Our crews fit pipes and cables overhead and prune orchards, mostly outdoors, and shoulder strain is their main complaint.
We want a shoulder-assist wearable exoskeleton that helps hold up the upper arms.

1. Help: 44 N of lift on each upper arm, measured 170 mm from the shoulder joint with the arm level. There must be no push while the arm hangs or swings up to 10° forward.
2. Movement: from 15° behind the body to 140° up, at up to 180° a second. A raised arm must also swing 40° out to the side.
3. Wearer: shoulder joints 340 mm apart, 75 mm in front of the back's surface and 375 to 425 mm above the belt line. Waists run from 800 to 950 mm, upper arms from 250 to 300 mm round.
4. The load goes to the hips. Each side must carry 200 N straight down.
5. Mass: 3.2 kg at most.
6. Width: 600 mm at most with the arms down, for ladder cages and narrow doors.
7. Outdoor use for a full shift, in rain, from -20 to 40 °C, far from mains or compressed air.
8. The wearer can turn the help off and on without tools. An arm piece let go while raised must not slam.
9. What touches the wearer's arm comes off for washing. Our own fitters change worn parts with hand tools.
10. Volume: 800 a year. Works cost: 600 euros at most.
11. The maker is a mid-sized builder of ergonomic equipment with a sewing room, a machine shop and an assembly hall. Its suppliers cast, forge, mould, print, form sheet and tube, laminate, heat-treat and coat.

---

## What the arm asks of the frame

A lift of 44 N at 170 mm is 7.5 N m at the shoulder. I aim for 8.1 N m, or 47.6 N at the cuff, to leave something for friction and the lever's own weight.

The frame feels the same 47.6 N downward. With the arm level, the cuff is 269 mm in front of the struts, so each strut is tipped forward by 47.6 × 0.269 = 12.8 N m. The hips can take the weight but not this moment, so the back must help.

## Where the 14 joules come from

Help that rises as a sine from 15° to a peak at 95°, then falls until 160°, takes 14 J a lift. At 180° a second the peak power is 8.1 × 3.14 = 25 W an arm.

| Source | Result |
|---|---|
| Motor and battery | 25 W an arm, plus gearing, charging and sealing; loses on mass, cost and need 7 |
| Coil spring | To push as evenly (2.7 N/mm from 400 N) it needs 400 / 2.7 = 148 mm of preload; the whole gas spring, with its end fittings, spans 116.5 mm |
| Gas spring, 400 N, 40 mm stroke | 70 g, sealed, needs no supply; chosen |

The spring works over 31.2 mm, which leaves 5.5 and 3.3 mm at its ends against a length tolerance of 2 mm.

## Leaving a hanging arm alone

A spring on a plain crank pushes everywhere but at its dead points. With one of these at the hanging arm and the peak at 95°, it would already push with 1.3 N m, or 8 N at the cuff, at 10° of swing.

So the spring presses a roller onto a cam instead. The cam is round about the lift axis from -20 to 15°, where the roller's force makes no torque. Beyond that its track sets the sine. The roller is a sealed LR606 in a 48 mm rocker. The cam is 4 mm stainless 420, hardened to 50 HRC.

The rocker, spring and roller sit inside the arm lever, a channel 29.5 mm wide.

## Keeping the lift axis on the shoulder

As the arm swings outward, the lift axis must turn with it and stay in line with the shoulder joint. That fixes two positions and one direction, so it takes three upright swivels.

- **One swivel above the shoulder** would do it with fewer pieces. But to clear an arm 300 mm round, raised to 140°, its arch must stand 48 / sin 40° = 75 mm above the joint, where it catches on pipes and branches.
- **Two swivels behind the shoulder** cannot hold position and direction together.
- **Three swivels behind the shoulder**, 70, 66 and 52 mm from one axis to the next, fold as the arm moves out. At 45° out they turn by -45, 80 and -80°, and the shoulder point moves by less than 1 mm.

The middle swivel is the most loaded. With the arm 45° out, the cuff is 295 mm from it: 47.6 × 0.295 = 14 N m over bushes 25 mm apart is 560 N each, or 8 MPa on 8 × 9 mm. Dry polymer bushes, sold for 20 MPa and more, carry that without grease. Dowel pins against milled shoulders limit each swivel.

## Two struts and a soft back

A rigid back frame would take the tipping moment but stop the back from twisting, and it adds mass. I use two separate struts on ball feet that tilt 10° each way, joined above the belt only by straps. Each strut leans on a back pad, 186 mm above its ball at the lowest height setting: 12.8 / 0.186 = 69 N, about 8 kPa over 74 × 118 mm. With the arms 45° out, the struts also tip outward about their balls by 47.6 × 0.185 = 8.8 N m, which pulls the cross strap between the pads with up to 48 N.

The upper tube is 18 × 1.5 mm. At its most stressed section, the rivet hole for the pad's tie, the worst moment (47.6 × 0.278 = 13.2 N m, with the arm 45° out) gives a nominal 58 MPa at most; 6061-T6 yields at about 240 MPa. The tube's life isn't shown: the hole's edge sees up to 3 × 58 = 174 MPa at every lift. Its fatigue has to be worked out, and the hole moved or the wall thickened if it falls short.

It slides on a 14 × 2 mm tube, with five holes at 15 mm pitch and a bought snap button. At 200 N the button bears on the upper tube's wall with 200 / (5 × 1.5) = 27 MPa. A key in the collar stops the tubes from turning.

## Turning the help off

An indexing plunger in the lever's web springs in over a ledge on the rocker and holds the gas spring compressed. The arm then moves freely. If the plunger is let go with the arm raised, it catches as the arm comes down. To bring the help back, the knob is pulled and turned to rest; that works only with the arm down, where the cam carries the load.

With the help on, a lever let go while raised is slowed by the spring's own damping (0.15 m/s unloaded) and meets polyurethane buffers at both ends of travel.

## Materials and processes at 800 a year

The cost aim rules out dies for cast or forged metal. It allows three moulds: socket half, guide collar and lever guard. It also favours pieces that fit both sides; of the hard parts, only the outer link and cuff shell are handed.

| Pieces | Material | Process | What it asks of the shape |
|---|---|---|---|
| Strut head, shoulder link | aluminium 6061-T6 | milled | bores reached from few sides |
| Outer link, shoulder head, rocker, spring fork | aluminium 7075-T6 | milled | cutter radii in slots and pockets |
| Arm lever | aluminium 5052-H32 | laser, pressed | 2.5 mm bends in 2.5 mm sheet, which 5052 takes and 6061-T6 may not |
| Cuff shells | aluminium 6061-T6 | laser, rolled | wide bends only |
| Waist plate, backing plate, socket caps | aluminium 6061-T6 | laser | flat |
| Struts | aluminium 6061-T6 | sawn tube, drilled, keyway milled | stock sizes that telescope |
| Ball studs | stainless 303 | turned | |
| Lift cams | stainless 420 | laser, milled, hardened | flat, with stock left on the track |
| Pins | stainless 420 | turned, hardened, ground | plain shanks |
| Foot sockets | PA6-GF30 | moulded | two equal halves, cored out |
| Guide collar / plug | acetal | moulded / turned | draft on the collar |
| Lever guard | ABS | moulded | draft on its skirts |
| Belt, pads | fabric, foam, PP | die-cut, sewn | flat layers |
| Covers, straps | fabric | cut hot, sewn | panels that unroll flat |

Gas springs, track rollers, plungers, snap buttons, bushes, buckles and fasteners are bought. There are no cables or hoses; the only flexible runs are straps.

## Building it and changing a spring

1. Nest the tubes, fit the pad and fix the strut head.
2. Pin the links together, then build rocker, spring and plunger into the lever.
3. Screw the lever to the lift pin, and add buffers, guard and cuff.
4. Rivet the waist plate to the open belt, then add foam and lining and bind the edge.
5. Close the sockets round the balls, pin on links and arms, and fit covers and harness.

The gas spring's foot rests on an M5 screw reached from the lever's lower end. With the lever raised, 13 turns back free the spring. The screw is run in again until its head seats, so there is nothing to adjust. With the arm cover open, one clip frees the cuff for washing, and the spring stays pinned.

## Check against the brief

| Need | Verdict |
|---|---|
| 44 N, arm level | To be tested at 20 °C: 47.6 N before losses, about 44 N estimated after. **Missed at -20 °C**: gas force falls with absolute temperature, 47.6 × 253/293 = 41 N before losses. The spring must be filled to 400 × 293/253 = 463 N at 20 °C. Springs with a 6 mm rod usually end at 400 N, so its maker has to confirm that, or a thicker one must go into the lever; the help left at -20 °C is to be measured. At 40 °C the cuff then gets 47.6 × 313/253 = 59 N: the frame has to be worked out for that, and wearers must try whether it lifts a bent arm by itself |
| No push to 10° | Met: none from -20 to 15° |
| -15 to 140° | Met: -20 to 160° |
| 180° a second | Met for following: the spring needs 8.1 × 3.14 / 452 = 0.056 m/s of its 0.15. It may lose about 14% of the help at that speed; to be tested |
| 40° to the side | Met: 45° |
| Shoulder position | Met: 342 mm apart, 75 mm in front of the back pads' rims, 371 to 431 mm above the belt line |
| Waist and arm girths | To be tested on wearers; laid out for 710 to 1,070 and 220 to 340 mm |
| 200 N a side | Strut and button: met, 200 / 65 = 3 MPa in the lower tube at its button hole and 27 MPa at the button, against a yield of about 240 MPa. Belt's hold on the hips: to be tested |
| 3.2 kg | **Missed**: about 3.45 kg estimated. The covers' cloth, the waist plate and the milled heads and links must lose 0.25 kg, plus what the dampers below and any thicker spring add; how much each can give, the metal under 59 N at the cuff, has to be worked out |
| 600 mm wide | Met: 525 mm over the covers, which leaves (600 - 525) / 2 = 37 mm a side for the dampers |
| Full shift without mains or air | Met: the gas springs need no supply |
| Rain, -20 to 40 °C | To be tested; the track roller is plain bearing steel behind seals |
| Help off and on without tools | Met, but it goes off only once the arm has come down, and comes back on only with the arm down |
| No slam | To be tested with the help on; about 1 J estimated at the buffers. **Missed** with the help off: the spring does not damp the fall, so each lift axis needs a damper that works with the help on or off; its drag on the arm has to be worked out |
| Washing | Met: the whole cuff comes off |
| Hand tools | Met for gas spring, buffers and cuff. **Missed** for the cuff's band and tongue, whose rivets would have to be drilled out. These two need screws instead; whether threads in the shell's 2.5 mm wall outlast the changes, or it needs nuts set into it, has to be worked out. **Missed** too for the back pads and the belt, which are riveted to the struts and the waist plate and need screws as well. Open for the bushes and the track roller's pin, which are pressed in: with the first batch the fitters are to get a hand-screwed tool, yet to be designed, that draws them out and presses in new ones. The pin sits tightest: about 190 MPa over 139 mm² at a friction of 0.2 makes 5,300 N, which an M8 screw gives at 0.2 × 0.008 × 5,300 = 8.5 N m |
| 800 a year | To be tested in a first batch; shop hours have to be worked out before that |
| 600 euros | Not shown: few moulds, a pressed lever and shared left and right pieces serve it, but pieces, shop hours and dampers have yet to be costed |

Other trade-offs: help is changed only by fitting another spring. Beyond 45° out to the side, the links fall short of the shoulder (by about 10 mm at 60°, estimated) and the tilting foot must make up the rest. The two M3 collar screws have only 1.5 mm of thread, so they work as shear pegs and are set lightly.

The model that follows still has the 400 N springs, the riveted bands, tongues, pads and belt, its full weight and no dampers. Dampers, springs, the frame under 59 N, the upper tubes' life, weight, works cost and the screws for bands, tongues, pads and belt must be settled before it is released.

design.py (build123d, millimetres) builds the pieces and their assembly, and ends with product, the parts list, where each made piece names the folder of its shop programs. Its other words: bodies: what moves as one, the first standing still; joins: how the copies of a body hold; order: each copy with the way it comes from, and how far; show: about six seconds of the product at work; stands: false if it is held, hung or bolted down; mounted: what a wall, door or bench holds; carries: the load of its use; yearly: how many are made in a year; spec: the ratings, loads, sizes and flows of such a product. Part 1 of 4:

FILE: design.py
"""X is the wearer's right, y forward, z up. In every pair the right one (side 1) comes first."""
import math
from dataclasses import dataclass, replace
from functools import cache

from build123d import *


SIDES = (1, -1)
LOW = (Align.CENTER, Align.CENTER, Align.MIN)
HIGH = (Align.CENTER, Align.CENTER, Align.MAX)
CUT = Mode.SUBTRACT


def sin(degrees):
    return math.sin(math.radians(degrees))


def cos(degrees):
    return math.cos(math.radians(degrees))


def tan(degrees):
    return math.tan(math.radians(degrees))


def polar(radius, degrees, centre=(0, 0)):
    return centre[0] + radius * cos(degrees), centre[1] + radius * sin(degrees)


# ---- Axes. Heights along a strut count from the centre of its ball.
FOOT_X, FOOT_Z, LEAN = 106, 100, 2
FOOT_TILT = 10  # A0, each way
HEIGHT_PITCH, HEIGHT_HOLES = 15, 5  # A1
HEIGHT_TRAVEL = HEIGHT_PITCH * (HEIGHT_HOLES // 2)  # each way from the middle hole
# Three upright swivels let the links fold, so the cuff stays on an arm that swings out to the side
LINK_LENGTH, OUTER_LENGTH, FOLD = 70, 66, 45  # A2 to the middle swivel, that to A3, and how far the outer link points forward
INNER_RANGE, MIDDLE_RANGE, OUTER_RANGE = (-50, 50), (-35, 90), (-135, 45)  # toward the chest is positive
OUTER_AT = polar(OUTER_LENGTH, FOLD, (LINK_LENGTH, 0))
HEAD_REACH = 52  # A3 to A4
LIFT_RANGE = (-20, 160)  # A4
LEVER = 170  # A4 to A5
CUFF_TILT = 15  # A5, each way
ASSIST, STRUT_LOAD = 44, 200  # N at the cuff, and down each strut

# ---- Pivots: 8 mm pins in flanged polymer bushes 8 x 10 (ISO 3547 sizes)
PIN_D, PIN_PLAY, PIN_HEX, PIN_HEAD = 8, 0.05, 12, 2.5
PIN_THREAD, PIN_PITCH, PIN_THREAD_L, PIN_RELIEF_D, PIN_RELIEF = 5, 0.8, 9, 3.8, 1.2
BUSH_D, FLANGE_D, FLANGE, SWIVEL_BUSH_L, LIFT_BUSH_L, WALL_BUSH_L = 10, 15, 1, 10, 6, 3.5
END_PLAY, LEVER_PLAY, LEAD_IN = 0.1, 0.25, 0.4  # end play at a milled face, and at a wall of the pressed lever
LUG, LUG_R, LUG_SEAT_R = 5, 8, 2
STOP_D, STOP_HOLE, STOP_L, STOP_DEPTH, STOP_R = 6, 5.98, 20, 14, 11.5
SMALL_PIN_D, SMALL_BUSH_D, SMALL_FLANGE_D, SMALL_PIN_HEAD = 6, 8, 12, (9, 1.8)  # the head: across and high
SPRING_PIN_D, SPRING_BUSH_D, SPRING_FLANGE_D, SPRING_PIN_HEAD = 10, 12, 18, (13, 1.1)
CLIPS = {SMALL_PIN_D: (5, 11, 4.1, 0.7), PIN_D: (6, 12, 5.3, 0.7), SPRING_PIN_D: (8, 16, 6.5, 1)}  # DIN 6799 for each pin: groove, outside, gap, thickness
CLIP_PLAY, CLIP_LAND = 0.05, 1.2
LIFT_TAP_L, LIFT_DRILL_L = 7, 9

# ---- Waist plate and strut feet
PLATE_T, PLATE_HALF, PLATE_Z0, PLATE_Z1, PLATE_DIP_Z, PLATE_DIP_X, PLATE_RISE_X = 4, 128, 66, 126, 110, 52, 80
RIVET_XS, RIVET_ZS, BACKING_T, BACKING_RIM = (18, 50), (75, 101), 2, 8  # the belt is clamped between the waist plate and a backing plate
RIVETS = [(side * x, z) for side in SIDES for x in RIVET_XS for z in RIVET_ZS]
BALL_D, BALL_PLAY, NECK_D, NECK_TOP, STUD_TOP, STUD_SPIGOT = 16, 0.3, 11, 24, 27, 28
ROLL_PIN_D, BALL_PIN_L, STUD_PIN_L, STUD_PIN_Z, PIN_SLOT_PLAY = 4, 30, 16, 36, 0.2
SOCKET_HALF, SOCKET_TOP, SOCKET_LOW, SOCKET_DEEP, SOCKET_WALL, SOCKET_FLOOR = 19.5, 20, 16.5, 12, 2.2, 3.2
SOCKET_SCREW_X, SOCKET_SCREW_ZS, SOCKET_BOSS_D, DRAIN_D = 14, (-11, 14.5), 10, 3  # the upper screws hold the mouth shut; all at 1.5 N m
SOCKET_SCREWS = [(way * SOCKET_SCREW_X, z) for z in SOCKET_SCREW_ZS for way in SIDES]
CAP_RIM, CAP_HOLE = 7, 5.5
CLINCH_HOLE = 6.4

# ---- Struts: drawn tube 18 x 1.5 on 14 x 2
LOWER_D, LOWER_WALL, LOWER_L = 14, 2, 179
UPPER_D, UPPER_WALL, UPPER_L, UPPER_Z = 18, 1.5, 291, 85
TUBE_PLAY = 0.2
# A bought snap button sets the height. Its shank is straight through both walls; pressed flush, with 10 N, its tapered nose lets the upper tube ride over it
BUTTON_Z, BUTTON_D, BUTTON_HOLE, BUTTON_OUT, BUTTON_CHAMFER, BUTTON_TIP_R = 136, 5, 5.2, 12, 2, 1
LEAF_W, LEAF_T, LEAF_L, LEAF_TAIL, LEAF_R, LEAF_FORCE = 6, 0.7, 42, 30, 1.5, 8  # its V-spring, and the newtons that hold it out
BUTTON_SEAT = math.sqrt((LOWER_D / 2 - LOWER_WALL) ** 2 - (LEAF_W / 2) ** 2)
BUTTON_PUSH, BUTTON_FREE = 2 * BUTTON_SEAT - LEAF_T, BUTTON_OUT - UPPER_D / 2 + UPPER_WALL + 0.5
PLUG_HEAD, PLUG_STEM, PLUG_PIN_L = 10, 48, 12
PLUG_PIN_Z = BUTTON_Z + HEIGHT_TRAVEL
COLLAR_D, COLLAR_GUIDE, COLLAR_CUP, COLLAR_SCREW_Z, COLLAR_SCREW_D = 23, 8, 13, 91, 3  # its screws are shear pegs, set at 0.3 N m with thread lock
KEYWAY_W, KEYWAY_DEPTH, KEY_PLAY = 4, 1.1, 0.2  # the collar's key runs in it
HEAD_SCREWS = (12, 24)  # below the top of the tube

# ---- Strut head, links and shoulder head
HEAD_W, CLEVIS_BACK, CLEVIS_WALL, CLEVIS_R = 26, 11, 6, 4.2
HEAD_BASE, HEAD_PIN_SEAT, SEAT_DRILL, SPIGOT_L, SPIGOT_BORE, SPIGOT_BORE_L = 10, 6, 7.9, 32, 6.5, 24
LINK_W, LINK_ROOT, LINK_END, LINK_FLATS = 16, 54, 34, (18, 24)
LINK_POCKET, LINK_RIM, LINK_POCKET_AT, OUTER_POCKET_AT, POCKET_R = 5.5, 5, (18, 52), (29, 48), 4.5
OUTER_THROAT, OUTER_BROW, OUTER_FLAT = 22, 30, 20  # the inner link folds into the outer one's throat
TUBE_TOP = UPPER_Z + UPPER_L
LINK_Z = TUBE_TOP + HEAD_BASE + END_PLAY + FLANGE
LIFT_Z = LINK_Z + LINK_END / 2
INNER_GAP = LINK_ROOT + 2 * (FLANGE + END_PLAY)
OUTER_GAP = LINK_END + 2 * (FLANGE + END_PLAY)
HEAD_HALF = OUTER_GAP / 2 + LUG
HEAD_BROW = CLEVIS_BACK + CLEVIS_WALL - HEAD_REACH
NOSE_W, NOSE_R, CHIN_R = 22, 9.5, 7
BUFFER_R, BUFFER_D, BUFFER_L = 24, 16, 4

# ---- Gas spring 6/15, stroke 40, 400 N, with an M5 stud at each end
# It works between 5.5 and 36.7 of its stroke, which leaves room for its tolerance of 2 at both ends.
GAS_TUBE_D, GAS_TUBE_L, GAS_ROD_D, GAS_STROKE, GAS_STUD_D, GAS_STUD_L, GAS_RESERVE = 15, 70, 6, 40, 5, 5, 5.5
GAS_FORCE, GAS_RISE, GAS_SPEED = 400, 0.27, 0.15  # N when out, how much more when right in, and m/s outward with no load
FORK_L, FORK_R, FORK_THROAT, FORK_BUSH_L = 20, 6.5, 11, 4
# The spring screw is a jack: its tip meets the rod's stud in a coupling nut. With the lever raised, 13 turns back free the spring; it is run in again until its head seats
JACK_L, JACK_SEAT, JACK_SPOT, COUPLING_D = 20, 4, 10, 8
GAS_OUT = FORK_L + GAS_TUBE_L + GAS_STROKE + GAS_STUD_L + JACK_L - JACK_SEAT  # from the roller to the spring pin
GAS_FITTED = GAS_OUT - GAS_STROKE + GAS_RESERVE

# ---- Cam and rocker, in (y, z) from A4 with the lever hanging
# The spring presses a roller onto a cam on the head. The cam is round up to ASSIST_FROM, so a hanging or swinging arm is pushed neither way
LIFT_TORQUE, ASSIST_FROM, ASSIST_PEAK, CAM_OVERRUN = 8.1, 15, 95, 6  # N m, and degrees of lift
CAM_T, CAM_PLAY, CAM_BACK, CAM_HOLE, CAM_TIP_R, CAM_PINS = 4, 0.4, 17, 9, 4, ((-11, -16), (7, -16))
CAM_WINDOWS, CAM_CLAMP_D, CAM_CLAMPS = ((-1, -31, 16), (18, -25, 16), (24, -4, 16)), 5.5, ((31, -17), (13, 5))  # it is screwed down by the two small holes to be milled
ROLLER_D, ROLLER_W, ROLLER_HUB_D = 19, 6, 10
ROCKER_AT, ROCKER_L, ROCKER_HUB_R, ROCKER_BUSH_L, ROCKER_CORNER_R = (-36, -52), 48, 7, 6, 3.5
PEG_R, PEG_BEARING, PEG_D = 16, 170, 5  # the spring pin, from A5; its nose stops the cuff's tilt
SPRING_AT = polar(PEG_R, PEG_BEARING, (0, -LEVER))
FORK_GAP = ROLLER_W + 2 * (FLANGE + END_PLAY)
FORK_W = FORK_GAP + 2 * (FORK_BUSH_L - FLANGE)
ROCKER_GAP = FORK_W + 4 * END_PLAY


def bearing_of(point, centre=(0, 0)):
    return math.degrees(math.atan2(point[1] - centre[1], point[0] - centre[0]))


def swung(point, degrees):
    return polar(math.hypot(*point), bearing_of(point) + degrees)


def gas_force(length):
    return GAS_FORCE * (1 + GAS_RISE * (GAS_OUT - length) / GAS_STROKE)


def gas_length(lift):
    """The length at which the spring has done the work of a torque that rises as a sine to LIFT_TORQUE."""
    span, rate, force = (ASSIST_PEAK - ASSIST_FROM) / 90, GAS_FORCE * GAS_RISE / GAS_STROKE, gas_force(GAS_FITTED)
    work = 1000 * LIFT_TORQUE * span * (1 - cos(max(lift - ASSIST_FROM, 0) / span))
    return GAS_FITTED + (force - math.sqrt(force ** 2 - 2 * rate * work)) / rate


def rocker_bearing(lift):
    base = math.dist(ROCKER_AT, SPRING_AT)
    return bearing_of(SPRING_AT, ROCKER_AT) + math.degrees(math.acos((ROCKER_L ** 2 + base ** 2 - gas_length(lift) ** 2) / (2 * ROCKER_L * base)))


def rocker_swing(lift):
    return round(rocker_bearing(lift) - rocker_bearing(0), 2)


def cam_point(lift):
    """Where the roller touches the cam, and the track's heading there."""
    before, centre, after = (swung(polar(ROCKER_L, rocker_bearing(at), ROCKER_AT), at) for at in (lift - 0.01, lift, lift + 0.01))
    heading = bearing_of(after, before)
    return polar(ROLLER_D / 2, heading + 90, centre), heading


ROLLER_AT = polar(ROCKER_L, rocker_bearing(0), ROCKER_AT)

# ---- Arm lever: a channel, open to the back, whose web leans RAKE off the line between its pins
LEVER_T, LEVER_BEND_R, RAKE = 2.5, 2.5, -12
LEVER_GAP = NOSE_W / 2 + FLANGE + LEVER_PLAY  # from the middle to each wall
LEVER_W = 2 * (LEVER_GAP + LEVER_T)
WEB_FRONT, WEB_TOP, WEB_LOW, KNEE = 51, -36, -152, (1, -85)
EAR_R, HORN, HEEL, ROCKER_EAR_R, TIP_R = 15.5, 29, 29, 8, 9.5
GUARD_FROM, GUARD_L, GUARD_WALL, GUARD_SKIRT, GUARD_GAP, GUARD_SCREWS, GUARD_SCREW_IN = 8, 56, 1.6, 12, 0.4, (9, 33), 7

# ---- Park lock: an indexing plunger in the web springs in over the rocker's ledge and holds the gas spring, so the arm moves without help
# Let go with the arm raised, it rides over the rocker's ramp as the arm comes down, and catches. With the arm down, the knob is pulled and turned to rest
PLUNGER_D, PLUNGER_TRAVEL, PLUNGER_THREAD, PLUNGER_PITCH, PLUNGER_L, PLUNGER_HEX, PLUNGER_KNOB = 6, 6, 10, 1, 9, (12, 4), (22, 14)
LEDGE_DROP, LEDGE_PLAY, LEDGE_LAND, RAMP_L, RAMP_ANGLE = 4, 0.5, 1.5, 9, 33

# ---- Cuff: the shell runs on under the raised arm, 38 degrees past the line of the load, and the band draws the arm into it
SHELL_R, SHELL_WALL, SHELL_HALF, SHELL_TAB, TAB_HALF = 45.5, 2.5, 25, 50, 14
SHELL_FLAT, SHELL_BACK, SHELL_FRONT, SHELL_LIP = (20, 16), -123, 28, 4  # its flat behind and before A5, and the bearings at which its bends end
CUFF_FLANGE_D, CUFF_FLANGE, CUFF_TAP_L, CUFF_DRILL_L = 18, 4, 9, 11  # an M5 screw (4 N m) draws the shell onto the cuff pin's flange
CUFF_X = LEVER_W / 2 + FLANGE + LEVER_PLAY + CUFF_FLANGE + SHELL_R
BAND_W, BAND_T, BAND_CORNER_R, BAND_END = 60, 3, 8, 7
BAND_START, BAND_WRAP = -26, 100  # its bearing on the shell, and its turn round the front of the arm
CUFF_PAD_T, CUFF_PAD_W, CUFF_PAD_LIP, CUFF_PAD_HOLE = 4, 54, 7, 11  # it stands past the shell's edges
TONGUE_END, TONGUE_RIVET_AT, BAND_RIVET_AT, CUFF_RIVET_ZS = 10, 19, -38, (11, -11)  # bearings on the shell, and heights

# ---- Webbing and its hardware
WEB_T, BAR_R = 1.2, 1.5
STRAP_W, CROSS_W, BELT_WEB_W, NARROW_W, LOOP_W = 25, 38, 50, 20, 10
LOCK_HALF, LOCK_RISE, SLIDER_RISE, LAYER = 10, 0.8, 2, 1.6  # LAYER: from a strap to the tail that lies on it
BINDING_T, BINDING_LAP = 0.5, 5

# ---- Belt, with its plan from the middle of the back to the front
BELT_Y = SOCKET_DEEP + PLATE_T
BELT_T, BELT_STIFFENER, BELT_FOAM, LINING_T = 4, 1.5, 10, 2
BELT_DEEP = BELT_T + BELT_STIFFENER + BELT_FOAM + LINING_T
BELT_Z0, BELT_Z1, BELT_FRONT_H = 46, 156, 70
BELT_FLAT, BELT_BACK_R, BELT_SIDE, BELT_FRONT_R, BELT_END = 62, 88, 40, 72, 24
BELT_Z = (BELT_Z0 + BELT_Z1) / 2
BELT_SIDE_X = BELT_FLAT + BELT_BACK_R
BELT_FRONT_Y = BELT_Y + BELT_BACK_R + BELT_SIDE + BELT_FRONT_R
LOOP_LEG, LOOP_FOOT, LOOP_SKEW = 55, 19, 47

# ---- Back pads, in the frame of their strut
PAD_W, PAD_H, PAD_R, PAD_X, PAD_Z, PAD_RIM, PAD_RIM_T = 82, 126, 18, -27, 216, 4, 3
PAD_Y = UPPER_D / 2 + 0.1 + WEB_T
PAD_EDGE_R, PAD_CLOTH, PAD_STIFFENER, PAD_FOAM = 5, 1, 1.5, 8
PAD_DEEP = PAD_CLOTH + PAD_STIFFENER + PAD_FOAM
RIM_Y = PAD_Y + PAD_DEEP + PAD_RIM_T
UPPER_TIE, LOWER_TIE = (251, 54), (183, 44)  # height, and reach across the pad
TIE_RIVET_D, TIE_RIVET_HEAD = 4, 12  # through the upper tie into the strut: it holds the pad at its height against the harness
CROSS_Z, CROSS_HALF, TAIL_CLIP_L, TAIL_CLIP_T = 313, 62, 8, 1
CROSS_ROOT, PAD_TAB_L = 105, 46  # both are sewn to the wearer's side of the rim

# ---- Harness. Its tails let out 210 a side, for chests to 250 deep
HARNESS_Y = RIM_Y + 2 * WEB_T + 0.1
PATCH_Z, PATCH_SIDE, PATCH_R, PATCH_T = 423, 66, 20, 3
X_ANGLE, X_LOCK = 45, 50  # the ladder lock lies X_LOCK below the crossing, along the strap
SHOULDER_SLOPE, SHOULDER_RISE = 28, 38
SHOULDER = (20, 20), 40, (25, 40), 44, (45, 30), 24, (90, 70), 72  # (degrees, radius) and straights over the shoulder
SHOULDER_PAD_W, SHOULDER_END_W, SHOULDER_CLOTH, SHOULDER_FOAM, SHOULDER_TAIL = 64, 46, 2, 10, 75
SHOULDER_DEEP = SHOULDER_CLOTH + SHOULDER_FOAM + LINING_T
GREY_ANGLE, GREY_LOCK, GREY_TAB_L, GREY_TAIL = 42, (35, 153), 25, 195
CHEST_Z = 428

# ---- Covers: flat panels of nylon, cut hot so that their edges are sealed. Every seam laps by 10. Outlines are those of the inside, counter-clockwise
COVER_T, TAPE_T, SEAM_LAP, SEAM_R, HEM_W = 1, 3, 10, 5, 11
# The shoulder cover, in the strut's frame, hangs free round the arm cover. Its front is a flap that rises with the lever
SLEEVE_HALF, SLEEVE_Z, SKIRT_X, SKIRT_Z, CROWN_Z, FLAP_Y, FLAP_HEM_Z = 17, 372, (92.5, 141), 342, 441, 75, 360
SHOULDER_PLAN = [(-18, -SLEEVE_HALF, 7), (73, -SLEEVE_HALF, 25), (160, 70), (160, 95), (SKIRT_X[0], 95), (SKIRT_X[0], 45, 20), (64.5, SLEEVE_HALF, 20), (-18, SLEEVE_HALF, 7)]
SHOULDER_CORNER = [(SKIRT_X[1], 325), (SKIRT_X[1], 407, 40), (125, CROWN_Z, 22)]
SHOULDER_REAR = [(-40, 325), *SHOULDER_CORNER, (74, CROWN_Z, 120), (14, 451, 80), (-40, 451)]
SHOULDER_HEM = [(-40, SLEEVE_Z), (84, SLEEVE_Z, 7), (89, SKIRT_Z, 6), (170, SKIRT_Z), (170, 470), (-40, 470)]
COVER_STRAP_X, HEAD_TAPE_W, HEAD_TAPE_L = 32, 16, 8  # they hold the cover on the link and on the head
# The arm cover, from A4 with the lever hanging. A section is its height, its inner and outer side, and its back
ARM_SECTIONS, ARM_R, ARM_LOW, ARM_TOP = ((-186, -16.4, 17.3, -29), (-26, -21.4, 20.6, -51.5)), 11, -181, (-52, -33)
ARM_NOTCH, KNOB_HOLE, LEVER_TAPE_Z = (-21, 11, -158), 24, -100
# The waist cover leans in at the top. A pleat is its (x, half width) at the bottom and at the top, and the bulge its half width
WAIST_EDGE = [(116, 46, 40), (160, 76), (160, 128), (138, 150, 10), (108, 186, 8), (62, 160, 60), (22, 138, 15)]
WAIST_ZS, WAIST_Y, WAIST_TILT, WAIST_SWEEP, WAIST_CORNER_R, WAIST_SIDE, WAIST_END = (40, 190), -21, 4, 5, 12, (100, 81.5), 120
PLEATS, PLEAT_SLOPE, PLEAT_R = (((78, 10), (23, 5)), ((108, 13), (47, 5))), 15, 7
BULGE, BULGE_TOP, BULGE_CREST, BULGE_RISE = (48, 15), 143, 0.45, 0.22
SIDE_SEAM = ((-14, 46), (45, 150))  # (y, z)


# ---- Frames

def strut_frame(side):
    return Pos(side * FOOT_X, 0, FOOT_Z) * Rot(0, side * LEAN, 0)


def strut_head_frame(side):
    return strut_frame(side) * Pos(0, 0, TUBE_TOP) * Rot(0, 0, -side * 90)


def link_frame(side):
    return strut_frame(side) * Pos(0, 0, LINK_Z) * Rot(0, 0, 90 - side * 90)


def outer_link_frame(side):
    """On the middle swivel, at the height of A4."""
    return link_frame(side) * Pos(LINK_LENGTH, 0, LINK_END / 2) * Rot(0, 0, side * FOLD)


def lift_frame(side):
    """At A4, in the middle of the lever."""
    return strut_frame(side) * Pos(side * OUTER_AT[0], OUTER_AT[1] + HEAD_REACH, LIFT_Z)


def lever_frame(side):
    return lift_frame(side) * Rot(RAKE, 0, 0)


def cuff_frame(side):
    return lift_frame(side) * Pos(-side * CUFF_X, 0, -LEVER)


def rocker_frame(side):
    return lift_frame(side) * Pos(0, *ROCKER_AT) * Rot(RAKE, 0, 0)


def gas_frame(side, below=0):
    """So far below the roller, with z up the gas spring."""
    return lift_frame(side) * Pos(0, *ROLLER_AT) * Rot(bearing_of(ROLLER_AT, SPRING_AT) - 90, 0, 0) * Pos(0, 0, -below)


def facing(side, origin, x_dir, z_dir):
    """A place that is given for the right side."""
    origin, x_dir, z_dir = ((side * v[0], v[1], v[2]) for v in (origin, x_dir, z_dir))
    return Plane(origin, x_dir, z_dir).location


def along_x(way):
    return Rot(0, way * 90, 0)


def along_y(way):
    return Rot(-way * 90, 0, 0)


TURN_OVER = Rot(180, 0, 0)


# ---- Sketch and feature helpers

def outline(corners):
    """A face through (x, y) corners; a third number is the corner's radius."""
    edges, ends = [], []
    for k, corner in enumerate(corners):
        p, radius = Vector(corner[:2]), corner[2] if len(corner) > 2 else 0
        a, b = ((Vector(corners[(k + step) % len(corners)][:2]) - p).normalized() for step in (-1, 1))
        half = math.radians(a.get_angle(b)) / 2
        ends.append((p + a * (radius / math.tan(half)), p + b * (radius / math.tan(half))) if radius else (p, p))
        if radius:
            edges.append(Edge.make_three_point_arc(ends[-1][0], p + (a + b).normalized() * (radius / math.sin(half) - radius), ends[-1][1]))
    edges += [Edge.make_line(a[1], b[0]) for a, b in zip(ends, ends[1:] + ends[:1]) if (a[1] - b[0]).length > 1e-6]
    face = Face(Wire(edges))
    return face if face.normal_at().Z > 0 else -face


def both_halves(half):
    """Corners for x >= 0, from the middle line round to the middle line, with their mirror images."""
    return [c for c in half if c[0]] + [(-c[0], *c[1:]) for c in reversed(half) if c[0]]


def tangent_corner(centre, radius, first, second):
    """The corner that rounds to the circle about centre, between its tangents at two bearings."""
    return (*polar(radius / cos((second - first) / 2), (first + second) / 2, centre), radius)


def touch(point, centre, radius, way):
    """The bearing from centre at which a line from point touches the circle."""
    dx, dy = point[0] - centre[0], point[1] - centre[1]
    return math.degrees(math.atan2(dy, dx) + way * math.acos(radius / math.hypot(dx, dy)))


def hub_arc(centre, radius, first, second, steps=2):
    """Corners that round to one arc, from the first bearing to the second."""
    stride = (second - first) / steps
    return [tangent_corner(centre, radius, first + k * stride, first + (k + 1) * stride) for k in range(steps)]


def stop_notch(centre, radius, first, second, pin_r, pin_d, seat_r):
    """An arc between two shoulders that a pin meets at the first and second bearing, counter-clockwise.
    It gives the corners, and for each shoulder a function for its point at a distance along the bearing."""
    def shoulder(bearing, way):
        return lambda reach: polar(pin_d / 2, bearing + way * 90, polar(reach, bearing, centre))
    lean = math.degrees(math.asin((seat_r - pin_d / 2) / (radius + seat_r)))
    start, end = first + lean, second - lean
    seats = [tangent_corner(polar(radius + seat_r, at, centre), seat_r, *turn)
             for at, turn in ((start, (start + 180, first + 270)), (end, (second + 90, end + 180)))]
    return [seats[0], *hub_arc(centre, radius, start, end), seats[1]], shoulder(first, -1), shoulder(second, 1)


def turned(profile):
    """A solid of revolution about z from its (r, z) half section."""
    with BuildPart() as part:
        with BuildSketch(Plane.XZ):
            add(outline(profile))
        revolve(axis=Axis.Z)
    return part.part


def bore(place, diameter, depth, lead_in=0.0, point=0):
    """A hole that enters at place against its z, with a lead-in chamfer and a drill's point of that angle."""
    r = diameter / 2
    mouth = [(r + lead_in, 0), (r, -lead_in)] if lead_in else [(r, 0)]
    return place * turned([(0, 0), *mouth, (r, -depth), (0, -depth - (r / tan(point / 2) if point else 0))])


def mirrored(piece, about=Plane.YZ):
    with BuildPart() as part:
        add(piece)
        mirror(about=about, mode=Mode.REPLACE)
    return part.part


# ---- Cloth that is cut flat and laid in bends

@dataclass(frozen=True)
class Cloth:
    """A flat outline with its bends (x, degrees, inner radius, skew). Those at x < 0 run toward -x."""
    corners: tuple
    thickness: float
    bends: tuple = ()
    holes: tuple = ()

    def other_hand(self):
        return replace(self, corners=tuple((c[0], -c[1], *c[2:]) for c in reversed(self.corners)),
                       bends=tuple((x, a, r, -skew) for x, a, r, skew in self.bends), holes=tuple((x, -y, d) for x, y, d in self.holes))


def allowance(degrees, radius, thickness):
    return math.radians(abs(degrees)) * (radius + thickness / 2)


def course(run, thickness, way=1):
    """The bends and the stations of a run of straights and (degrees, radius[, skew]) bends."""
    bends, stations = [], [0]
    for step in run:
        if isinstance(step, tuple):
            degrees, radius, skew = (*step, 0)[:3]
            bends.append((way * stations[-1], degrees, radius, skew))
            step = allowance(degrees, radius, thickness) / cos(skew)
        stations.append(stations[-1] + step)
    return tuple(bends), stations


def strap(width, ahead, behind=(), thickness=WEB_T):
    """Straight webbing that runs both ways from its origin."""
    (fore, far), (aft, near) = course(ahead, thickness), course(behind, thickness, -1)
    return Cloth(((-near[-1], -width / 2), (far[-1], -width / 2), (far[-1], width / 2), (-near[-1], width / 2)), thickness, fore + aft)


def jog(rise, slope=25, radius=3):
    """The run that shifts a strap square to itself, and the length of the flat that it replaces."""
    mean, turn = radius + WEB_T / 2, math.copysign(slope, rise)
    ramp = (abs(rise) - 2 * mean * (1 - cos(slope))) / sin(slope)
    return ((turn, radius), ramp, (-turn, radius)), 2 * mean * sin(slope) + ramp * cos(slope)


def hump(rise, top, slope=35, radius=1.5):
    """The run that lifts a strap over a bar, and the length of the flat that it replaces."""
    (up, span), (down, _) = jog(rise, slope, radius), jog(-rise, slope, radius)
    return (*up, top, *down), top + 2 * span


def eye(tail, drop=2 * BAR_R - 0.1, slope=25, radius=3):
    """The run round a bar and back, with the tail laid down on the strap as far as tail from the bar."""
    down, span = jog(drop, slope, radius)
    return (180, BAR_R), 2, *down, tail - 2 - span


def fold(bend, thickness, share=1.0):
    """A bend's frame in the flat, the turn through a share of it, and its allowance."""
    x, degrees, radius, skew = bend
    frame = Pos(x, 0) * Rot(0, 0, skew + 180 * (x < 0))
    hinge = thickness + radius if degrees > 0 else -radius
    return frame, Pos(0, 0, hinge) * Rot(0, -degrees * share, 0) * Pos(0, 0, -hinge), allowance(degrees, radius, thickness)


def on_cloth(cloth, x):
    """Where the flat's point (x, 0) comes to lie."""
    place = Location()
    for bend in cloth.bends:
        if bend[0] * x > 0 and abs(bend[0]) < abs(x):
            frame, turn, width = fold(bend, cloth.thickness)
            place = place * frame * turn * Pos(-width, 0) * frame.inverse()
    return place * Pos(x, 0)


def laid(cloth):
    """The cloth as it lies: its flats are extruded, its bends revolved or lofted."""
    t, whole, pieces, far = cloth.thickness, outline(cloth.corners), [], 2000

    def beyond(frame):
        return frame * Pos(far / 2, 0) * Face.make_rect(far, far)

    def section(bend, share, place):
        frame, turn, width = fold(bend, t, share)
        line = whole.intersect(frame * Edge.make_line((share * width, -far), (share * width, far)))
        ys = [(frame.inverse() * Pos(v.X, v.Y)).position.Y for v in ShapeList(line if isinstance(line, list) else [line]).vertices()]
        corners = [(0, min(ys), 0), (0, max(ys), 0), (0, max(ys), t), (0, min(ys), t)]
        return place * frame * turn * Wire.make_polygon(corners), round(min(ys), 4), round(max(ys), 4)

    chains = [[b for b in cloth.bends if b[0] * way > 0] for way in (1, -1)]
    base = whole
    for chain in filter(None, chains):
        base, place = base - beyond(fold(chain[0], t)[0]), Location()
        for bend, following in zip(chain, [*chain[1:], None]):
            frame, turn, width = fold(bend, t)
            (first, *start), (_, *end) = section(bend, 0, place), section(bend, 1, place)
            if start == end:
                hinge = place * frame * Pos(0, 0, t + bend[2] if bend[1] > 0 else -bend[2])
                pieces.append(Solid.revolve(Face(first), abs(bend[1]), Axis((0, 0, 0), (0, -math.copysign(1, bend[1]), 0)).located(hinge)))
            else:
                count = max(3, round(abs(bend[1]) / 15))
                pieces.append(Solid.make_loft([section(bend, k / count, place)[0] for k in range(count + 1)]))
            flat = whole & beyond(frame * Pos(width, 0))
            flat = flat - beyond(fold(following, t)[0]) if following else flat
            place = place * frame * turn * Pos(-width, 0) * frame.inverse()
            pieces.append(place * Solid.extrude(flat.faces()[0], (0, 0, t)))
    with BuildPart() as part:
        add(Solid.extrude(base.faces()[0], (0, 0, t)).fuse(*pieces, glue=True, tol=1e-4) if pieces else Solid.extrude(base, (0, 0, t)))
        for x, y, diameter in cloth.holes:
            inside = [b for b in cloth.bends if b[0] > 0 and 0 < x - b[0] < fold(b, t)[2]]
            if inside:
                frame, turn, width = fold(inside[0], t, (x - inside[0][0]) / fold(inside[0], t)[2])
                spread = math.copysign(t / 2 + 1, -inside[0][1]) / (inside[0][2] + t / 2)  # a hole opens on the outside of a bend
                mouths = [Pos(0, y, z) * Wire([Edge.make_ellipse(diameter / 2 * (1 + way * spread), diameter / 2)]) for way, z in ((-1, -1), (1, t + 1))]
                add(on_cloth(cloth, inside[0][0]) * turn * Solid.make_loft(mouths), mode=CUT)
            else:
                add(bore(on_cloth(cloth, x) * Pos(0, y, t + 1), diameter, t + 2), mode=CUT)
    return part.part


def binding(layer, total, sunk=False):
    """Tape that is folded round the edge of a stack of layers and sewn through it; z = 0 is the stack's outer face.
    Where it is sunk, the stitches draw its inner lap flush into the padding."""
    def stack(over, under, inset):
        return Pos(0, 0, -total - under) * laid(layer(total + under, total + over + under, inset))
    with BuildPart() as part:
        add(stack(BINDING_T, 0 if sunk else BINDING_T, -BINDING_T))
        add(stack(0, BINDING_T if sunk else 0, 0), mode=CUT)
        add(stack(2 * BINDING_T, 2 * BINDING_T, BINDING_LAP), mode=CUT)
    return part.part


# ---- Panels that lie on the flat and cylindrical faces of a last, and so unroll without strain

def meet(a, first, b, second):
    """Where the lines through two points, at two bearings, cross."""
    return polar(((b[0] - a[0]) * sin(second) - (b[1] - a[1]) * cos(second)) / sin(second - first), first, a)


def grown(corners, by):
    """A counter-clockwise outline, moved outward."""
    out = []
    for k, corner in enumerate(corners):
        first, second = bearing_of(corner, corners[k - 1]), bearing_of(corners[(k + 1) % len(corners)], corner)
        radius = max(corner[2] + math.copysign(1, sin(second - first)) * by, 0) if corner[2:] else 0
        out.append((*meet(polar(by, first - 90, corner), first, polar(by, second - 90, corner), second), radius))
    return out


def prism(plane, corners, by=0):
    with BuildPart() as part:
        with BuildSketch(plane):
            add(outline(grown(corners, by)))
        extrude(amount=600, both=True)
    return part.part


def slab(low, high):
    return [(low, -600), (high, -600), (high, 600), (low, 600)]


def tapered(plans, heights, by):
    """The solid between two plans whose sides are parallel in pairs, with its creases rounded."""
    plans = [grown(plan, by) for plan in plans]
    low, high = ([Vector(x, y, z) for x, y, _ in plan] for plan, z in zip(plans, heights))
    sides = [[low[k - 1], low[k], high[k], high[k - 1]] for k in range(len(low))]
    solid = Solid(Shell([Face(Wire.make_polygon(points)) for points in (low[::-1], high, *sides)]))
    for a, b, (_, _, radius) in zip(low, high, plans[0]):
        if radius:
            solid = solid.fillet(radius, [min(solid.edges(), key=lambda edge: (edge.center() - (a + b) / 2).length)])
    return solid


def lies_on(shape, solid):
    return all(solid.shell().distance_to(corner) < 1e-3 for corner in shape.vertices())


def trimmed(faces, region):
    return [part for face in faces for part in ShapeList(face.intersect(region) or []).faces()]


def panel(faces):
    with BuildPart() as part:
        first, *others = (Solid.thicken(face, COVER_T) for face in faces)
        add(first.fuse(*others, glue=True, tol=1e-3))
    return part.part


def hood(skins, trim, level):
    """What lies within two skins, rounded along the seam where they meet."""
    (one, other), kept = (prism(*skin, level) for skin in skins), trim(0)
    with BuildPart() as part:
        add(one)
        add(other, mode=Mode.INTERSECT)
        fillet([e for e in part.edges() if kept.is_inside(e.center()) and lies_on(e, one) and lies_on(e, other)], SEAM_R + level)
    return part.part


def hood_faces(skins, trim, k):
    """The panel on one of the two skins."""
    skin = prism(*skins[k])
    return trimmed([face for face in hood(skins, trim, 0).faces() if lies_on(face, skin)], trim(0))


def hood_binding(skins, trim):
    """Bias tape that laps both panels along their seam, and goes on round the hem."""
    with BuildPart() as part:
        add(hood(skins, trim, COVER_T + BINDING_T) & trim(BINDING_T))
        add(hood(skins, trim, COVER_T) & trim(0), mode=CUT)
        add(hood(skins, trim, 0), mode=CUT)
        for skin in skins:
            add(prism(*skin, -SEAM_R - SEAM_LAP) & trim(-BINDING_LAP), mode=CUT)
    return part.part


# ---- Waist plate and strut feet

def plate_corners():
    return both_halves([(PLATE_HALF, PLATE_Z0, 14), (PLATE_HALF, PLATE_Z1, 14), (PLATE_RISE_X, PLATE_Z1, 15), (PLATE_DIP_X, PLATE_DIP_Z, 15)])


def socket_screws():
    """(x, z) of the screws that close the sockets."""
    places = [(strut_frame(side) * Pos(x, 0, z)).position for side in SIDES for x, z in SOCKET_SCREWS]
    return [(p.X, p.Z) for p in places]


def round_holes(holes, rim):
    """The corners of a plate that leaves a rim round a pattern of holes."""
    (x0, x1), (y0, y1) = ((min(v) - rim, max(v) + rim) for v in zip(*holes))
    return [(x0, y0, rim), (x1, y0, rim), (x1, y1, rim), (x0, y1, rim)]


def plate(corners, thickness, holes):
    """Holes are (x, y, d)."""
    with BuildPart() as part:
        with BuildSketch():
            add(outline(corners))
            for x, y, diameter in holes:
                with Locations((x, y)):
                    Circle(diameter / 2, mode=CUT)
        extrude(amount=thickness)
    return part.part


RIVET_HOLES = [(x, z, 4.1) for x, z in RIVETS]
CAP_HOLES = [(x, z, CAP_HOLE) for x, z in SOCKET_SCREWS]


def make_waist_plate():
    return plate(plate_corners(), PLATE_T, RIVET_HOLES + [(x, z, CLINCH_HOLE) for x, z in socket_screws()])


def make_backing_plate():
    return plate(round_holes(RIVETS, BACKING_RIM), BACKING_T, RIVET_HOLES)


def make_socket_cap():
    """It backs the rear half of the socket, and keeps the screws' heads off the plastic."""
    return plate(round_holes(SOCKET_SCREWS, CAP_RIM), PLATE_T, CAP_HOLES)


SEAT_R = (BALL_D + BALL_PLAY) / 2
PIN_SLOT_HALF = BALL_PIN_L / 2 * sin(FOOT_TILT) + ROLL_PIN_D / 2 + 0.4
MOUTH_R = [NECK_D / 2 / cos(FOOT_TILT) + h * tan(FOOT_TILT) for h in (0, SOCKET_TOP + 1)]


def socket_seat():
    """The room for the ball, its neck and its cross pin, and the drain."""
    with BuildPart() as part:
        Sphere(SEAT_R, rotation=(0, 90, 0))
        with Locations(along_y(1)):
            Cone(*MOUTH_R, SOCKET_TOP + 1, align=LOW)
        with Locations(along_y(-1)):
            Cylinder(DRAIN_D / 2, SOCKET_LOW + 1, align=LOW)
        with BuildSketch():  # the cross pin swings in this slot, so the strut cannot spin
            RectangleRounded(BALL_PIN_L + 1.5, 2 * PIN_SLOT_HALF, 1)
        extrude(amount=ROLL_PIN_D / 2 + PIN_SLOT_PLAY, taper=2)
    return part.part


def make_foot_socket():
    """Half a ball socket; z = 0 is the face on which the two halves meet, and y points up the strut."""
    with BuildPart() as part:
        with BuildSketch():
            with Locations((0, (SOCKET_TOP - SOCKET_LOW) / 2)):
                RectangleRounded(2 * SOCKET_HALF, SOCKET_TOP + SOCKET_LOW, SOCKET_HALF - SOCKET_SCREW_X)
        extrude(amount=SOCKET_DEEP, taper=1)
        with BuildSketch(Plane.XY.offset(SOCKET_FLOOR)):
            with Locations((0, (SOCKET_TOP - SOCKET_LOW) / 2)):
                RectangleRounded(2 * (SOCKET_HALF - SOCKET_WALL - 0.3), SOCKET_TOP + SOCKET_LOW - 2 * (SOCKET_WALL + 0.3), 2.5)
        extrude(amount=SOCKET_DEEP, taper=-1, mode=CUT)
        with BuildSketch():  # the roof of the cross pin's slot
            RectangleRounded(2 * SOCKET_HALF - SOCKET_WALL, 2 * (PIN_SLOT_HALF + SOCKET_WALL), 1)
        extrude(amount=ROLL_PIN_D / 2 + PIN_SLOT_PLAY + SOCKET_FLOOR, taper=1)
        with BuildPart():  # the dome over the seat, and the hood over the mouth
            Sphere(SEAT_R + SOCKET_WALL + 0.6, rotation=(0, 90, 0))
            with Locations(along_y(1)):
                Cylinder(MOUTH_R[1] + SOCKET_WALL, SOCKET_TOP - 1, align=LOW)
            split(bisect_by=Plane.XY.offset(1))
        with Locations(*SOCKET_SCREWS):
            Cone(SOCKET_BOSS_D / 2 + 0.2, SOCKET_BOSS_D / 2, SOCKET_DEEP, align=LOW)
            Cone(2.75, 2.9, SOCKET_DEEP, align=LOW, mode=CUT)
        add(socket_seat(), mode=CUT)
    return part.part


STUD_SPIGOT_D = LOWER_D - 2 * LOWER_WALL - TUBE_PLAY
NECK_START = math.sqrt(BALL_D ** 2 - NECK_D ** 2) / 2
BALL_FLAT = 7.5
END_PIN_Z = UPPER_Z - COLLAR_GUIDE - HEIGHT_TRAVEL - ROLL_PIN_D / 2


def stud_pins(reach):
    """Where the two cross pins enter the stud; the upper one also stops the collar."""
    return [Pos(reach, 0, STUD_PIN_Z) * along_x(1), Pos(0, -reach, END_PIN_Z) * along_y(-1)]


def make_ball_stud():
    top, r = STUD_TOP + STUD_SPIGOT, STUD_SPIGOT_D / 2
    with BuildPart() as part:
        Sphere(BALL_D / 2)
        split(bisect_by=Plane.XY.offset(-BALL_FLAT))
        add(turned([(0, 0), (NECK_D / 2, 0), (NECK_D / 2, NECK_TOP - (LOWER_D - NECK_D) / 2), (LOWER_D / 2, NECK_TOP), (LOWER_D / 2, STUD_TOP), (r, STUD_TOP),
                    (r, top - 1), (r - 1, top), (0, top)]))
        Cylinder(ROLL_PIN_D / 2, 2 * BALL_D, rotation=(0, 90, 0), mode=CUT)
        add([bore(place, ROLL_PIN_D, 2 * LOWER_D) for place in stud_pins(LOWER_D)], mode=CUT)
    return part.part


# ---- Struts

KEYWAY_ENDS = (STUD_TOP - KEYWAY_W, UPPER_Z + HEIGHT_TRAVEL - KEYWAY_W / 2)
HEIGHT_ZS = [BUTTON_Z - HEIGHT_TRAVEL + k * HEIGHT_PITCH for k in range(HEIGHT_HOLES)]
PLUG_Z = STUD_TOP + LOWER_L


def wall_hole(z, way, diameter, reach=12):
    """Through the front (1) or back (-1) wall of a tube."""
    return bore(Pos(0, way * reach, z) * along_y(way), diameter, reach)


def make_lower_strut():
    with BuildPart() as part:
        with BuildSketch(Plane.XY.offset(STUD_TOP)):
            Circle(LOWER_D / 2)
            Circle(LOWER_D / 2 - LOWER_WALL, mode=CUT)
        extrude(amount=LOWER_L)
        add([bore(place, ROLL_PIN_D, 2 * LOWER_D) for place in stud_pins(LOWER_D)], mode=CUT)
        add([*(wall_hole(PLUG_PIN_Z, way, ROLL_PIN_D) for way in SIDES), wall_hole(BUTTON_Z, -1, BUTTON_HOLE)], mode=CUT)
        with BuildSketch(Plane.XZ.offset(-LOWER_D / 2)):  # a blind keyway leaves the tube closed against twisting
            with Locations((0, sum(KEYWAY_ENDS) / 2)):
                SlotCenterToCenter(KEYWAY_ENDS[1] - KEYWAY_ENDS[0], KEYWAY_W, rotation=90)
        extrude(amount=KEYWAY_DEPTH, mode=CUT)
    return part.part


def make_upper_strut():
    with BuildPart() as part:
        with BuildSketch(Plane.XY.offset(UPPER_Z)):
            Circle(UPPER_D / 2)
            Circle(UPPER_D / 2 - UPPER_WALL, mode=CUT)
        extrude(amount=UPPER_L)
        add([wall_hole(z, -1, BUTTON_HOLE) for z in HEIGHT_ZS], mode=CUT)
        add([wall_hole(COLLAR_SCREW_Z, way, COLLAR_SCREW_D) for way in SIDES], mode=CUT)
        add([*(wall_hole(TUBE_TOP - drop, 1, 4.2) for drop in HEAD_SCREWS), wall_hole(UPPER_TIE[0], -1, TIE_RIVET_D + 0.1)], mode=CUT)
    return part.part


PLUG_D = UPPER_D - 2 * UPPER_WALL - TUBE_PLAY - 0.1
PLUG_PROFILE = [(0, PLUG_Z - PLUG_STEM), (STUD_SPIGOT_D / 2 - 0.8, PLUG_Z - PLUG_STEM), (STUD_SPIGOT_D / 2, PLUG_Z - PLUG_STEM + 0.8), (STUD_SPIGOT_D / 2, PLUG_Z),
                (PLUG_D / 2, PLUG_Z), (PLUG_D / 2, PLUG_Z + PLUG_HEAD - 1), (PLUG_D / 2 - 1, PLUG_Z + PLUG_HEAD), (0, PLUG_Z + PLUG_HEAD)]


def make_guide_plug():
    """It guides the upper tube."""
    with BuildPart() as part:
        add(turned(PLUG_PROFILE))
        add([wall_hole(PLUG_PIN_Z, way, ROLL_PIN_D) for way in SIDES], mode=CUT)
    return part.part


COLLAR_DRAFT, COLLAR_LEVEL = tan(0.6), COLLAR_SCREW_Z - UPPER_Z
COLLAR_THROAT, COLLAR_SEAT = (LOWER_D + TUBE_PLAY) / 2, (UPPER_D + 0.1) / 2
COLLAR_PROFILE = [
    (COLLAR_THROAT + 0.5, -COLLAR_GUIDE), (COLLAR_D / 2 - (COLLAR_GUIDE + COLLAR_LEVEL) * COLLAR_DRAFT, -COLLAR_GUIDE, 1),
    (COLLAR_D / 2 + (COLLAR_CUP - COLLAR_LEVEL) * COLLAR_DRAFT, COLLAR_CUP), (COLLAR_SEAT + COLLAR_CUP * COLLAR_DRAFT, COLLAR_CUP), (COLLAR_SEAT, 0),
    (COLLAR_THROAT + COLLAR_GUIDE * COLLAR_DRAFT, 0), (COLLAR_THROAT, 0.5 - COLLAR_GUIDE)]


def collar_moulding():
    """z = 0 is the end of the upper tube. The key's round top meets the end of the keyway when the strut is right out."""
    half, face = KEYWAY_W / 2 - KEY_PLAY, LOWER_D / 2 - KEYWAY_DEPTH + KEY_PLAY
    with BuildPart() as part:
        with BuildSketch(Plane.XZ.offset(-face)):
            add(outline(both_halves([(half, -COLLAR_GUIDE), (half - COLLAR_GUIDE * COLLAR_DRAFT, 0, half - 0.2)])))
        extrude(amount=face - COLLAR_SEAT)
        split(bisect_by=Plane((0, face, -COLLAR_GUIDE), z_dir=(0, 1, -COLLAR_DRAFT)))
        add(turned(COLLAR_PROFILE))
    return part.part


def make_guide_collar():
    with BuildPart() as part:
        add(collar_moulding())
        add([wall_hole(COLLAR_LEVEL, way, COLLAR_SCREW_D + 0.2) for way in SIDES], mode=CUT)
    return part.part


# ---- Strut head: a clevis on a spigot; z = 0 is the top of the tube, and y points along the link

STRUT_HEAD_H = HEAD_BASE + INNER_GAP + LUG
SPIGOT_D = UPPER_D - 2 * UPPER_WALL - TUBE_PLAY
NOSE_Y = UPPER_D / 2 + 0.5


def strut_head_side():
    """(y, z) outline, with the spigot still square."""
    back, r = -CLEVIS_BACK - CLEVIS_WALL, SPIGOT_D / 2 + 0.5
    return [(back, 0), (-r, 0), (-r, -SPIGOT_L), (r, -SPIGOT_L), (r, 0), (NOSE_Y, 0), (NOSE_Y, HEAD_BASE), (-CLEVIS_BACK, HEAD_BASE, CLEVIS_R),
            (-CLEVIS_BACK, HEAD_BASE + INNER_GAP, CLEVIS_R), (NOSE_Y, HEAD_BASE + INNER_GAP), (NOSE_Y, STRUT_HEAD_H), (back, STRUT_HEAD_H, 4)]


def notched_lug(centre, bearing, limits, back):
    """(x, y) outline of a lug as wide as the head, from y = back: a link's stop pin runs between its two shoulders."""
    first, second = (bearing + limit for limit in limits)
    arc, start, end = stop_notch(centre, LUG_R, first, second, STOP_R, STOP_D, LUG_SEAT_R)
    reach, x = (HEAD_W / 2 - STOP_D / 2 * cos(limits[1])) / sin(limits[1]), sin(bearing) * HEAD_W / 2
    return [(x, back), start(reach), *arc, end(reach), (-x, back)]


def strut_head_lug():
    return notched_lug((0, 0), 90, INNER_RANGE, -CLEVIS_BACK - CLEVIS_WALL)


def head_screws(radius):
    """Where the two screws that fix it enter the spigot."""
    return [Pos(radius, 0, -drop) * along_x(1) for drop in HEAD_SCREWS]


def make_strut_head():
    with BuildPart() as part:
        with BuildSketch(Plane.YZ):
            add(outline(strut_head_side()))
        extrude(amount=HEAD_W / 2, both=True)
        split(bisect_by=Plane.XY)
        add(turned([(0, 0), (SPIGOT_D / 2, 0), (SPIGOT_D / 2, 0.8 - SPIGOT_L), (SPIGOT_D / 2 - 0.8, -SPIGOT_L), (0, -SPIGOT_L)]))
        with BuildSketch(Plane.XY.offset(STRUT_HEAD_H)):
            Rectangle(3 * HEAD_W, 3 * HEAD_W)
            add(outline(strut_head_lug()), mode=CUT)
        extrude(amount=-LUG - 1, mode=CUT)
        add(bore(Pos(0, 0, STRUT_HEAD_H), PIN_D, LUG + INNER_GAP + HEAD_PIN_SEAT - 0.5, LEAD_IN), mode=CUT)
        add(bore(Pos(0, 0, HEAD_BASE), SEAT_DRILL, HEAD_PIN_SEAT), mode=CUT)
        add(bore(Pos(0, 0, HEAD_BASE), PIN_THREAD, HEAD_BASE + SPIGOT_L), mode=CUT)
        add(bore(Pos(0, 0, -SPIGOT_L) * Rot(180, 0, 0), SPIGOT_BORE, SPIGOT_BORE_L, point=140), mode=CUT)
        add([bore(place, 4, UPPER_D) for place in head_screws(UPPER_D / 2)], mode=CUT)
    return part.part

# ---- Shoulder link: x runs from A2 to the middle swivel, z = 0 is the underside

def link_top(x):
    root, end = LINK_FLATS
    return LINK_ROOT + (LINK_END - LINK_ROOT) * min(max((x - root) / (LINK_LENGTH - root - end), 0), 1)


def link_side():
    r, (root, end) = LINK_W / 2, LINK_FLATS
    return [(-r, 0), (LINK_LENGTH + r, 0), (LINK_LENGTH + r, LINK_END), (LINK_LENGTH - end, LINK_END, 8), (root, LINK_ROOT, 8), (-r, LINK_ROOT)]


def link_pocket():
    (a, b), knee = LINK_POCKET_AT, LINK_LENGTH - LINK_FLATS[1]
    return [(x, z, POCKET_R) for x, z in ((a, LINK_RIM), (b, LINK_RIM), (b, LINK_END - LINK_RIM), (knee - 2, LINK_END - LINK_RIM), (a, LINK_ROOT - LINK_RIM - 1))]


def link_blank(side, length, pocket):
    """A side outline with its ends rounded about two swivels, and a pocket in each face."""
    with BuildPart() as part:
        with BuildSketch(Plane.XZ):
            add(outline(side))
        extrude(amount=LINK_W / 2, both=True)
        with BuildSketch():
            with Locations((length / 2, 0)):
                SlotCenterToCenter(length, LINK_W)
        extrude(amount=LINK_ROOT, both=True, mode=Mode.INTERSECT)
        for way in SIDES:
            with BuildSketch(Plane.XZ.offset(way * LINK_W / 2)):
                add(outline(pocket))
            extrude(amount=-way * LINK_POCKET, mode=CUT)
    return part.part


def bush_bore(x, low, high):
    return [bore(Pos(x, 0, high), BUSH_D, high - low - 1, LEAD_IN), bore(Pos(x, 0, low) * TURN_OVER, BUSH_D, 2, LEAD_IN)]


def stop_hole(place):
    return [bore(place, STOP_HOLE, STOP_DEPTH, 0.3), bore(place, STOP_D - 0.2, STOP_DEPTH + 1, point=140)]


LINK_STOPS = Pos(STOP_R, 0, LINK_ROOT), Pos(LINK_LENGTH - STOP_R, 0, 0) * TURN_OVER
OUTER_STOP = Pos(OUTER_LENGTH - STOP_R, 0, -LINK_END / 2) * TURN_OVER


def make_shoulder_link():
    with BuildPart() as part:
        add(link_blank(link_side(), LINK_LENGTH, link_pocket()))
        for x in (0, LINK_LENGTH):
            add(bush_bore(x, 0, link_top(x)), mode=CUT)
        for place in LINK_STOPS:
            add(stop_hole(place), mode=CUT)
    return part.part


# ---- Outer link: a clevis for the middle swivel, at the origin, and an eye for A3

def outer_link_side():
    r, knee = LINK_W / 2, OUTER_LENGTH - OUTER_FLAT
    upper = [(OUTER_LENGTH + r, LINK_END / 2), (knee, LINK_END / 2, 8), (OUTER_BROW, HEAD_HALF, 8), (-r, HEAD_HALF), (-r, OUTER_GAP / 2), (OUTER_THROAT, OUTER_GAP / 2, CLEVIS_R)]
    return upper + [(x, -z, *radius) for x, z, *radius in reversed(upper)]


def outer_link_pocket():
    (a, b), half = OUTER_POCKET_AT, LINK_END / 2 - LINK_RIM
    return [(a, -half, POCKET_R), (b, -half, POCKET_R), (b, half, POCKET_R), (a, half, POCKET_R)]


def outer_link_lug():
    """(x, y) outline of the right link's lower lug: the inner link's stop pin runs round its front, between a shoulder and a tail."""
    first, second = (180 - FOLD - limit for limit in reversed(MIDDLE_RANGE))
    arc, shoulder, tail = stop_notch((0, 0), LUG_R - 0.2, first, second, STOP_R, STOP_D, LUG_SEAT_R)
    r, tip = LINK_W / 2, tail(STOP_R + 2.5)
    return [(OUTER_BROW, r), shoulder((r + STOP_D / 2 * cos(first)) / sin(first)), *arc, tip, (tip[0], -r, 2), (OUTER_BROW, -r)]


@cache
def make_outer_link_right():
    with BuildPart() as part:
        add(link_blank(outer_link_side(), OUTER_LENGTH, outer_link_pocket()))
        with BuildSketch(Plane.XY.offset(-HEAD_HALF)):
            Rectangle(2 * OUTER_THROAT - 2 * CLEVIS_R, LINK_W)
        extrude(amount=LUG, mode=CUT)
        with BuildSketch(Plane.XY.offset(-HEAD_HALF)):
            add(outline(outer_link_lug()))
            split(bisect_by=Plane.YZ.offset(OUTER_THROAT - CLEVIS_R), keep=Keep.BOTTOM)
        extrude(amount=LUG)
        add([bore(Pos(0, 0, HEAD_HALF), PIN_D, HEAD_HALF, LEAD_IN), bore(Pos(0, 0, -HEAD_HALF) * TURN_OVER, PIN_D, HEAD_HALF, LEAD_IN)], mode=CUT)
        add(bush_bore(OUTER_LENGTH, -LINK_END / 2, LINK_END / 2) + stop_hole(OUTER_STOP), mode=CUT)
    return part.part


def make_outer_link_left():
    return mirrored(make_outer_link_right(), Plane.XZ)


# ---- Shoulder head: a clevis for A3, and a slotted nose for A4 and the cam; the origin is on A4

def shoulder_head_side():
    """(y, z) outline."""
    tail, wall, chin = -HEAD_REACH - NOSE_Y, -HEAD_REACH + CLEVIS_BACK, (CAM_PINS[1][0], CHIN_R - HEAD_HALF)
    front = bearing_of((0, 0), chin) - 90 - math.degrees(math.asin((NOSE_R - CHIN_R) / math.hypot(*chin)))
    return [(tail, -HEAD_HALF), *hub_arc(chin, CHIN_R, -90, front), tangent_corner((0, 0), NOSE_R, front, 90), (-BUFFER_R, NOSE_R, 8), (HEAD_BROW, HEAD_HALF, 4),
            (tail, HEAD_HALF), (tail, OUTER_GAP / 2), (wall, OUTER_GAP / 2, CLEVIS_R), (wall, -OUTER_GAP / 2, CLEVIS_R), (tail, -OUTER_GAP / 2)]


def shoulder_head_lug():
    return notched_lug((0, -HEAD_REACH), 270, [limit + 90 - FOLD for limit in OUTER_RANGE], HEAD_BROW)


def make_shoulder_head():
    with BuildPart() as part:
        with BuildSketch(Plane.YZ):
            add(outline(shoulder_head_side()))
        extrude(amount=HEAD_W / 2, both=True)
        with BuildSketch():
            add(outline(shoulder_head_lug()))
            with Locations((0, HEAD_BROW)):
                Rectangle(NOSE_W, 2 * HEAD_REACH, align=(Align.CENTER, Align.MIN))
            with Locations((0, -CAM_BACK - CAM_PLAY)):
                Rectangle(CAM_T + CAM_PLAY, 2 * HEAD_REACH, align=(Align.CENTER, Align.MIN), mode=CUT)
        extrude(amount=HEAD_HALF + 1, both=True, mode=Mode.INTERSECT)
        for way in SIDES:
            for at, diameter, lead_in in (((0, 0), BUSH_D, LEAD_IN), ((-BUFFER_R, 0), SMALL_PIN_D, 0.3), *((at, ROLL_PIN_D, 0.3) for at in CAM_PINS)):
                add(bore(Pos(way * NOSE_W / 2, *at) * along_x(way), diameter, NOSE_W / 2, lead_in), mode=CUT)
            add(bore(Pos(0, -HEAD_REACH, way * HEAD_HALF) * Rot(90 - way * 90, 0, 0), PIN_D, HEAD_HALF, LEAD_IN), mode=CUT)
    return part.part


# ---- Cam, rocker and fork

def cam_rim():
    """The track, from the hanging end to the raised one, and the back that closes it."""
    first, last = LIFT_RANGE[0] - CAM_OVERRUN, LIFT_RANGE[1] + CAM_OVERRUN
    (start, entry), (end, leaving) = cam_point(first), cam_point(last)
    spiral = [cam_point(lift)[0] for lift in range(ASSIST_FROM, last - 2, 3)] + [end]
    corners = [end, polar(CAM_BACK / 2, leaving, end), (-CAM_BACK, -CAM_HOLE), (-CAM_BACK, -2 * CAM_BACK), polar(-CAM_TIP_R, entry, start), start]
    with BuildLine() as track:
        ThreePointArc(start, cam_point(0)[0], spiral[0])
        Spline(*spiral)
    with BuildLine() as back:
        FilletPolyline(*corners, radius=CAM_TIP_R)
    return track.edges(), back.edges()


def make_lift_cam():
    track, back = cam_rim()
    with BuildPart() as part:
        with BuildSketch():
            make_face(track + back)
            for *at, diameter in ((0, 0, CAM_HOLE), *CAM_WINDOWS, *((*at, CAM_CLAMP_D) for at in CAM_CLAMPS), *((*at, ROLL_PIN_D) for at in CAM_PINS)):
                with Locations(tuple(at)):
                    Circle(diameter / 2, mode=CUT)
        extrude(amount=CAM_T)
    return part.part


def on_lever(point, lift=0):
    """Where a point that is given from A4 lies on the lever, at that lift."""
    return swung(point, -RAKE - lift)


ROCKER_END = polar(ROCKER_L, rocker_bearing(0) - RAKE)  # the rocker lies as the hanging lever does, with the origin on its pin
LEDGE = WEB_FRONT - PLUNGER_L - 1 - on_lever(ROCKER_AT)[0], ROCKER_END[1] - LEDGE_DROP
PLUNGER_Z = on_lever(ROLLER_AT)[1] - LEDGE_DROP + LEDGE_PLAY + PLUNGER_D / 2
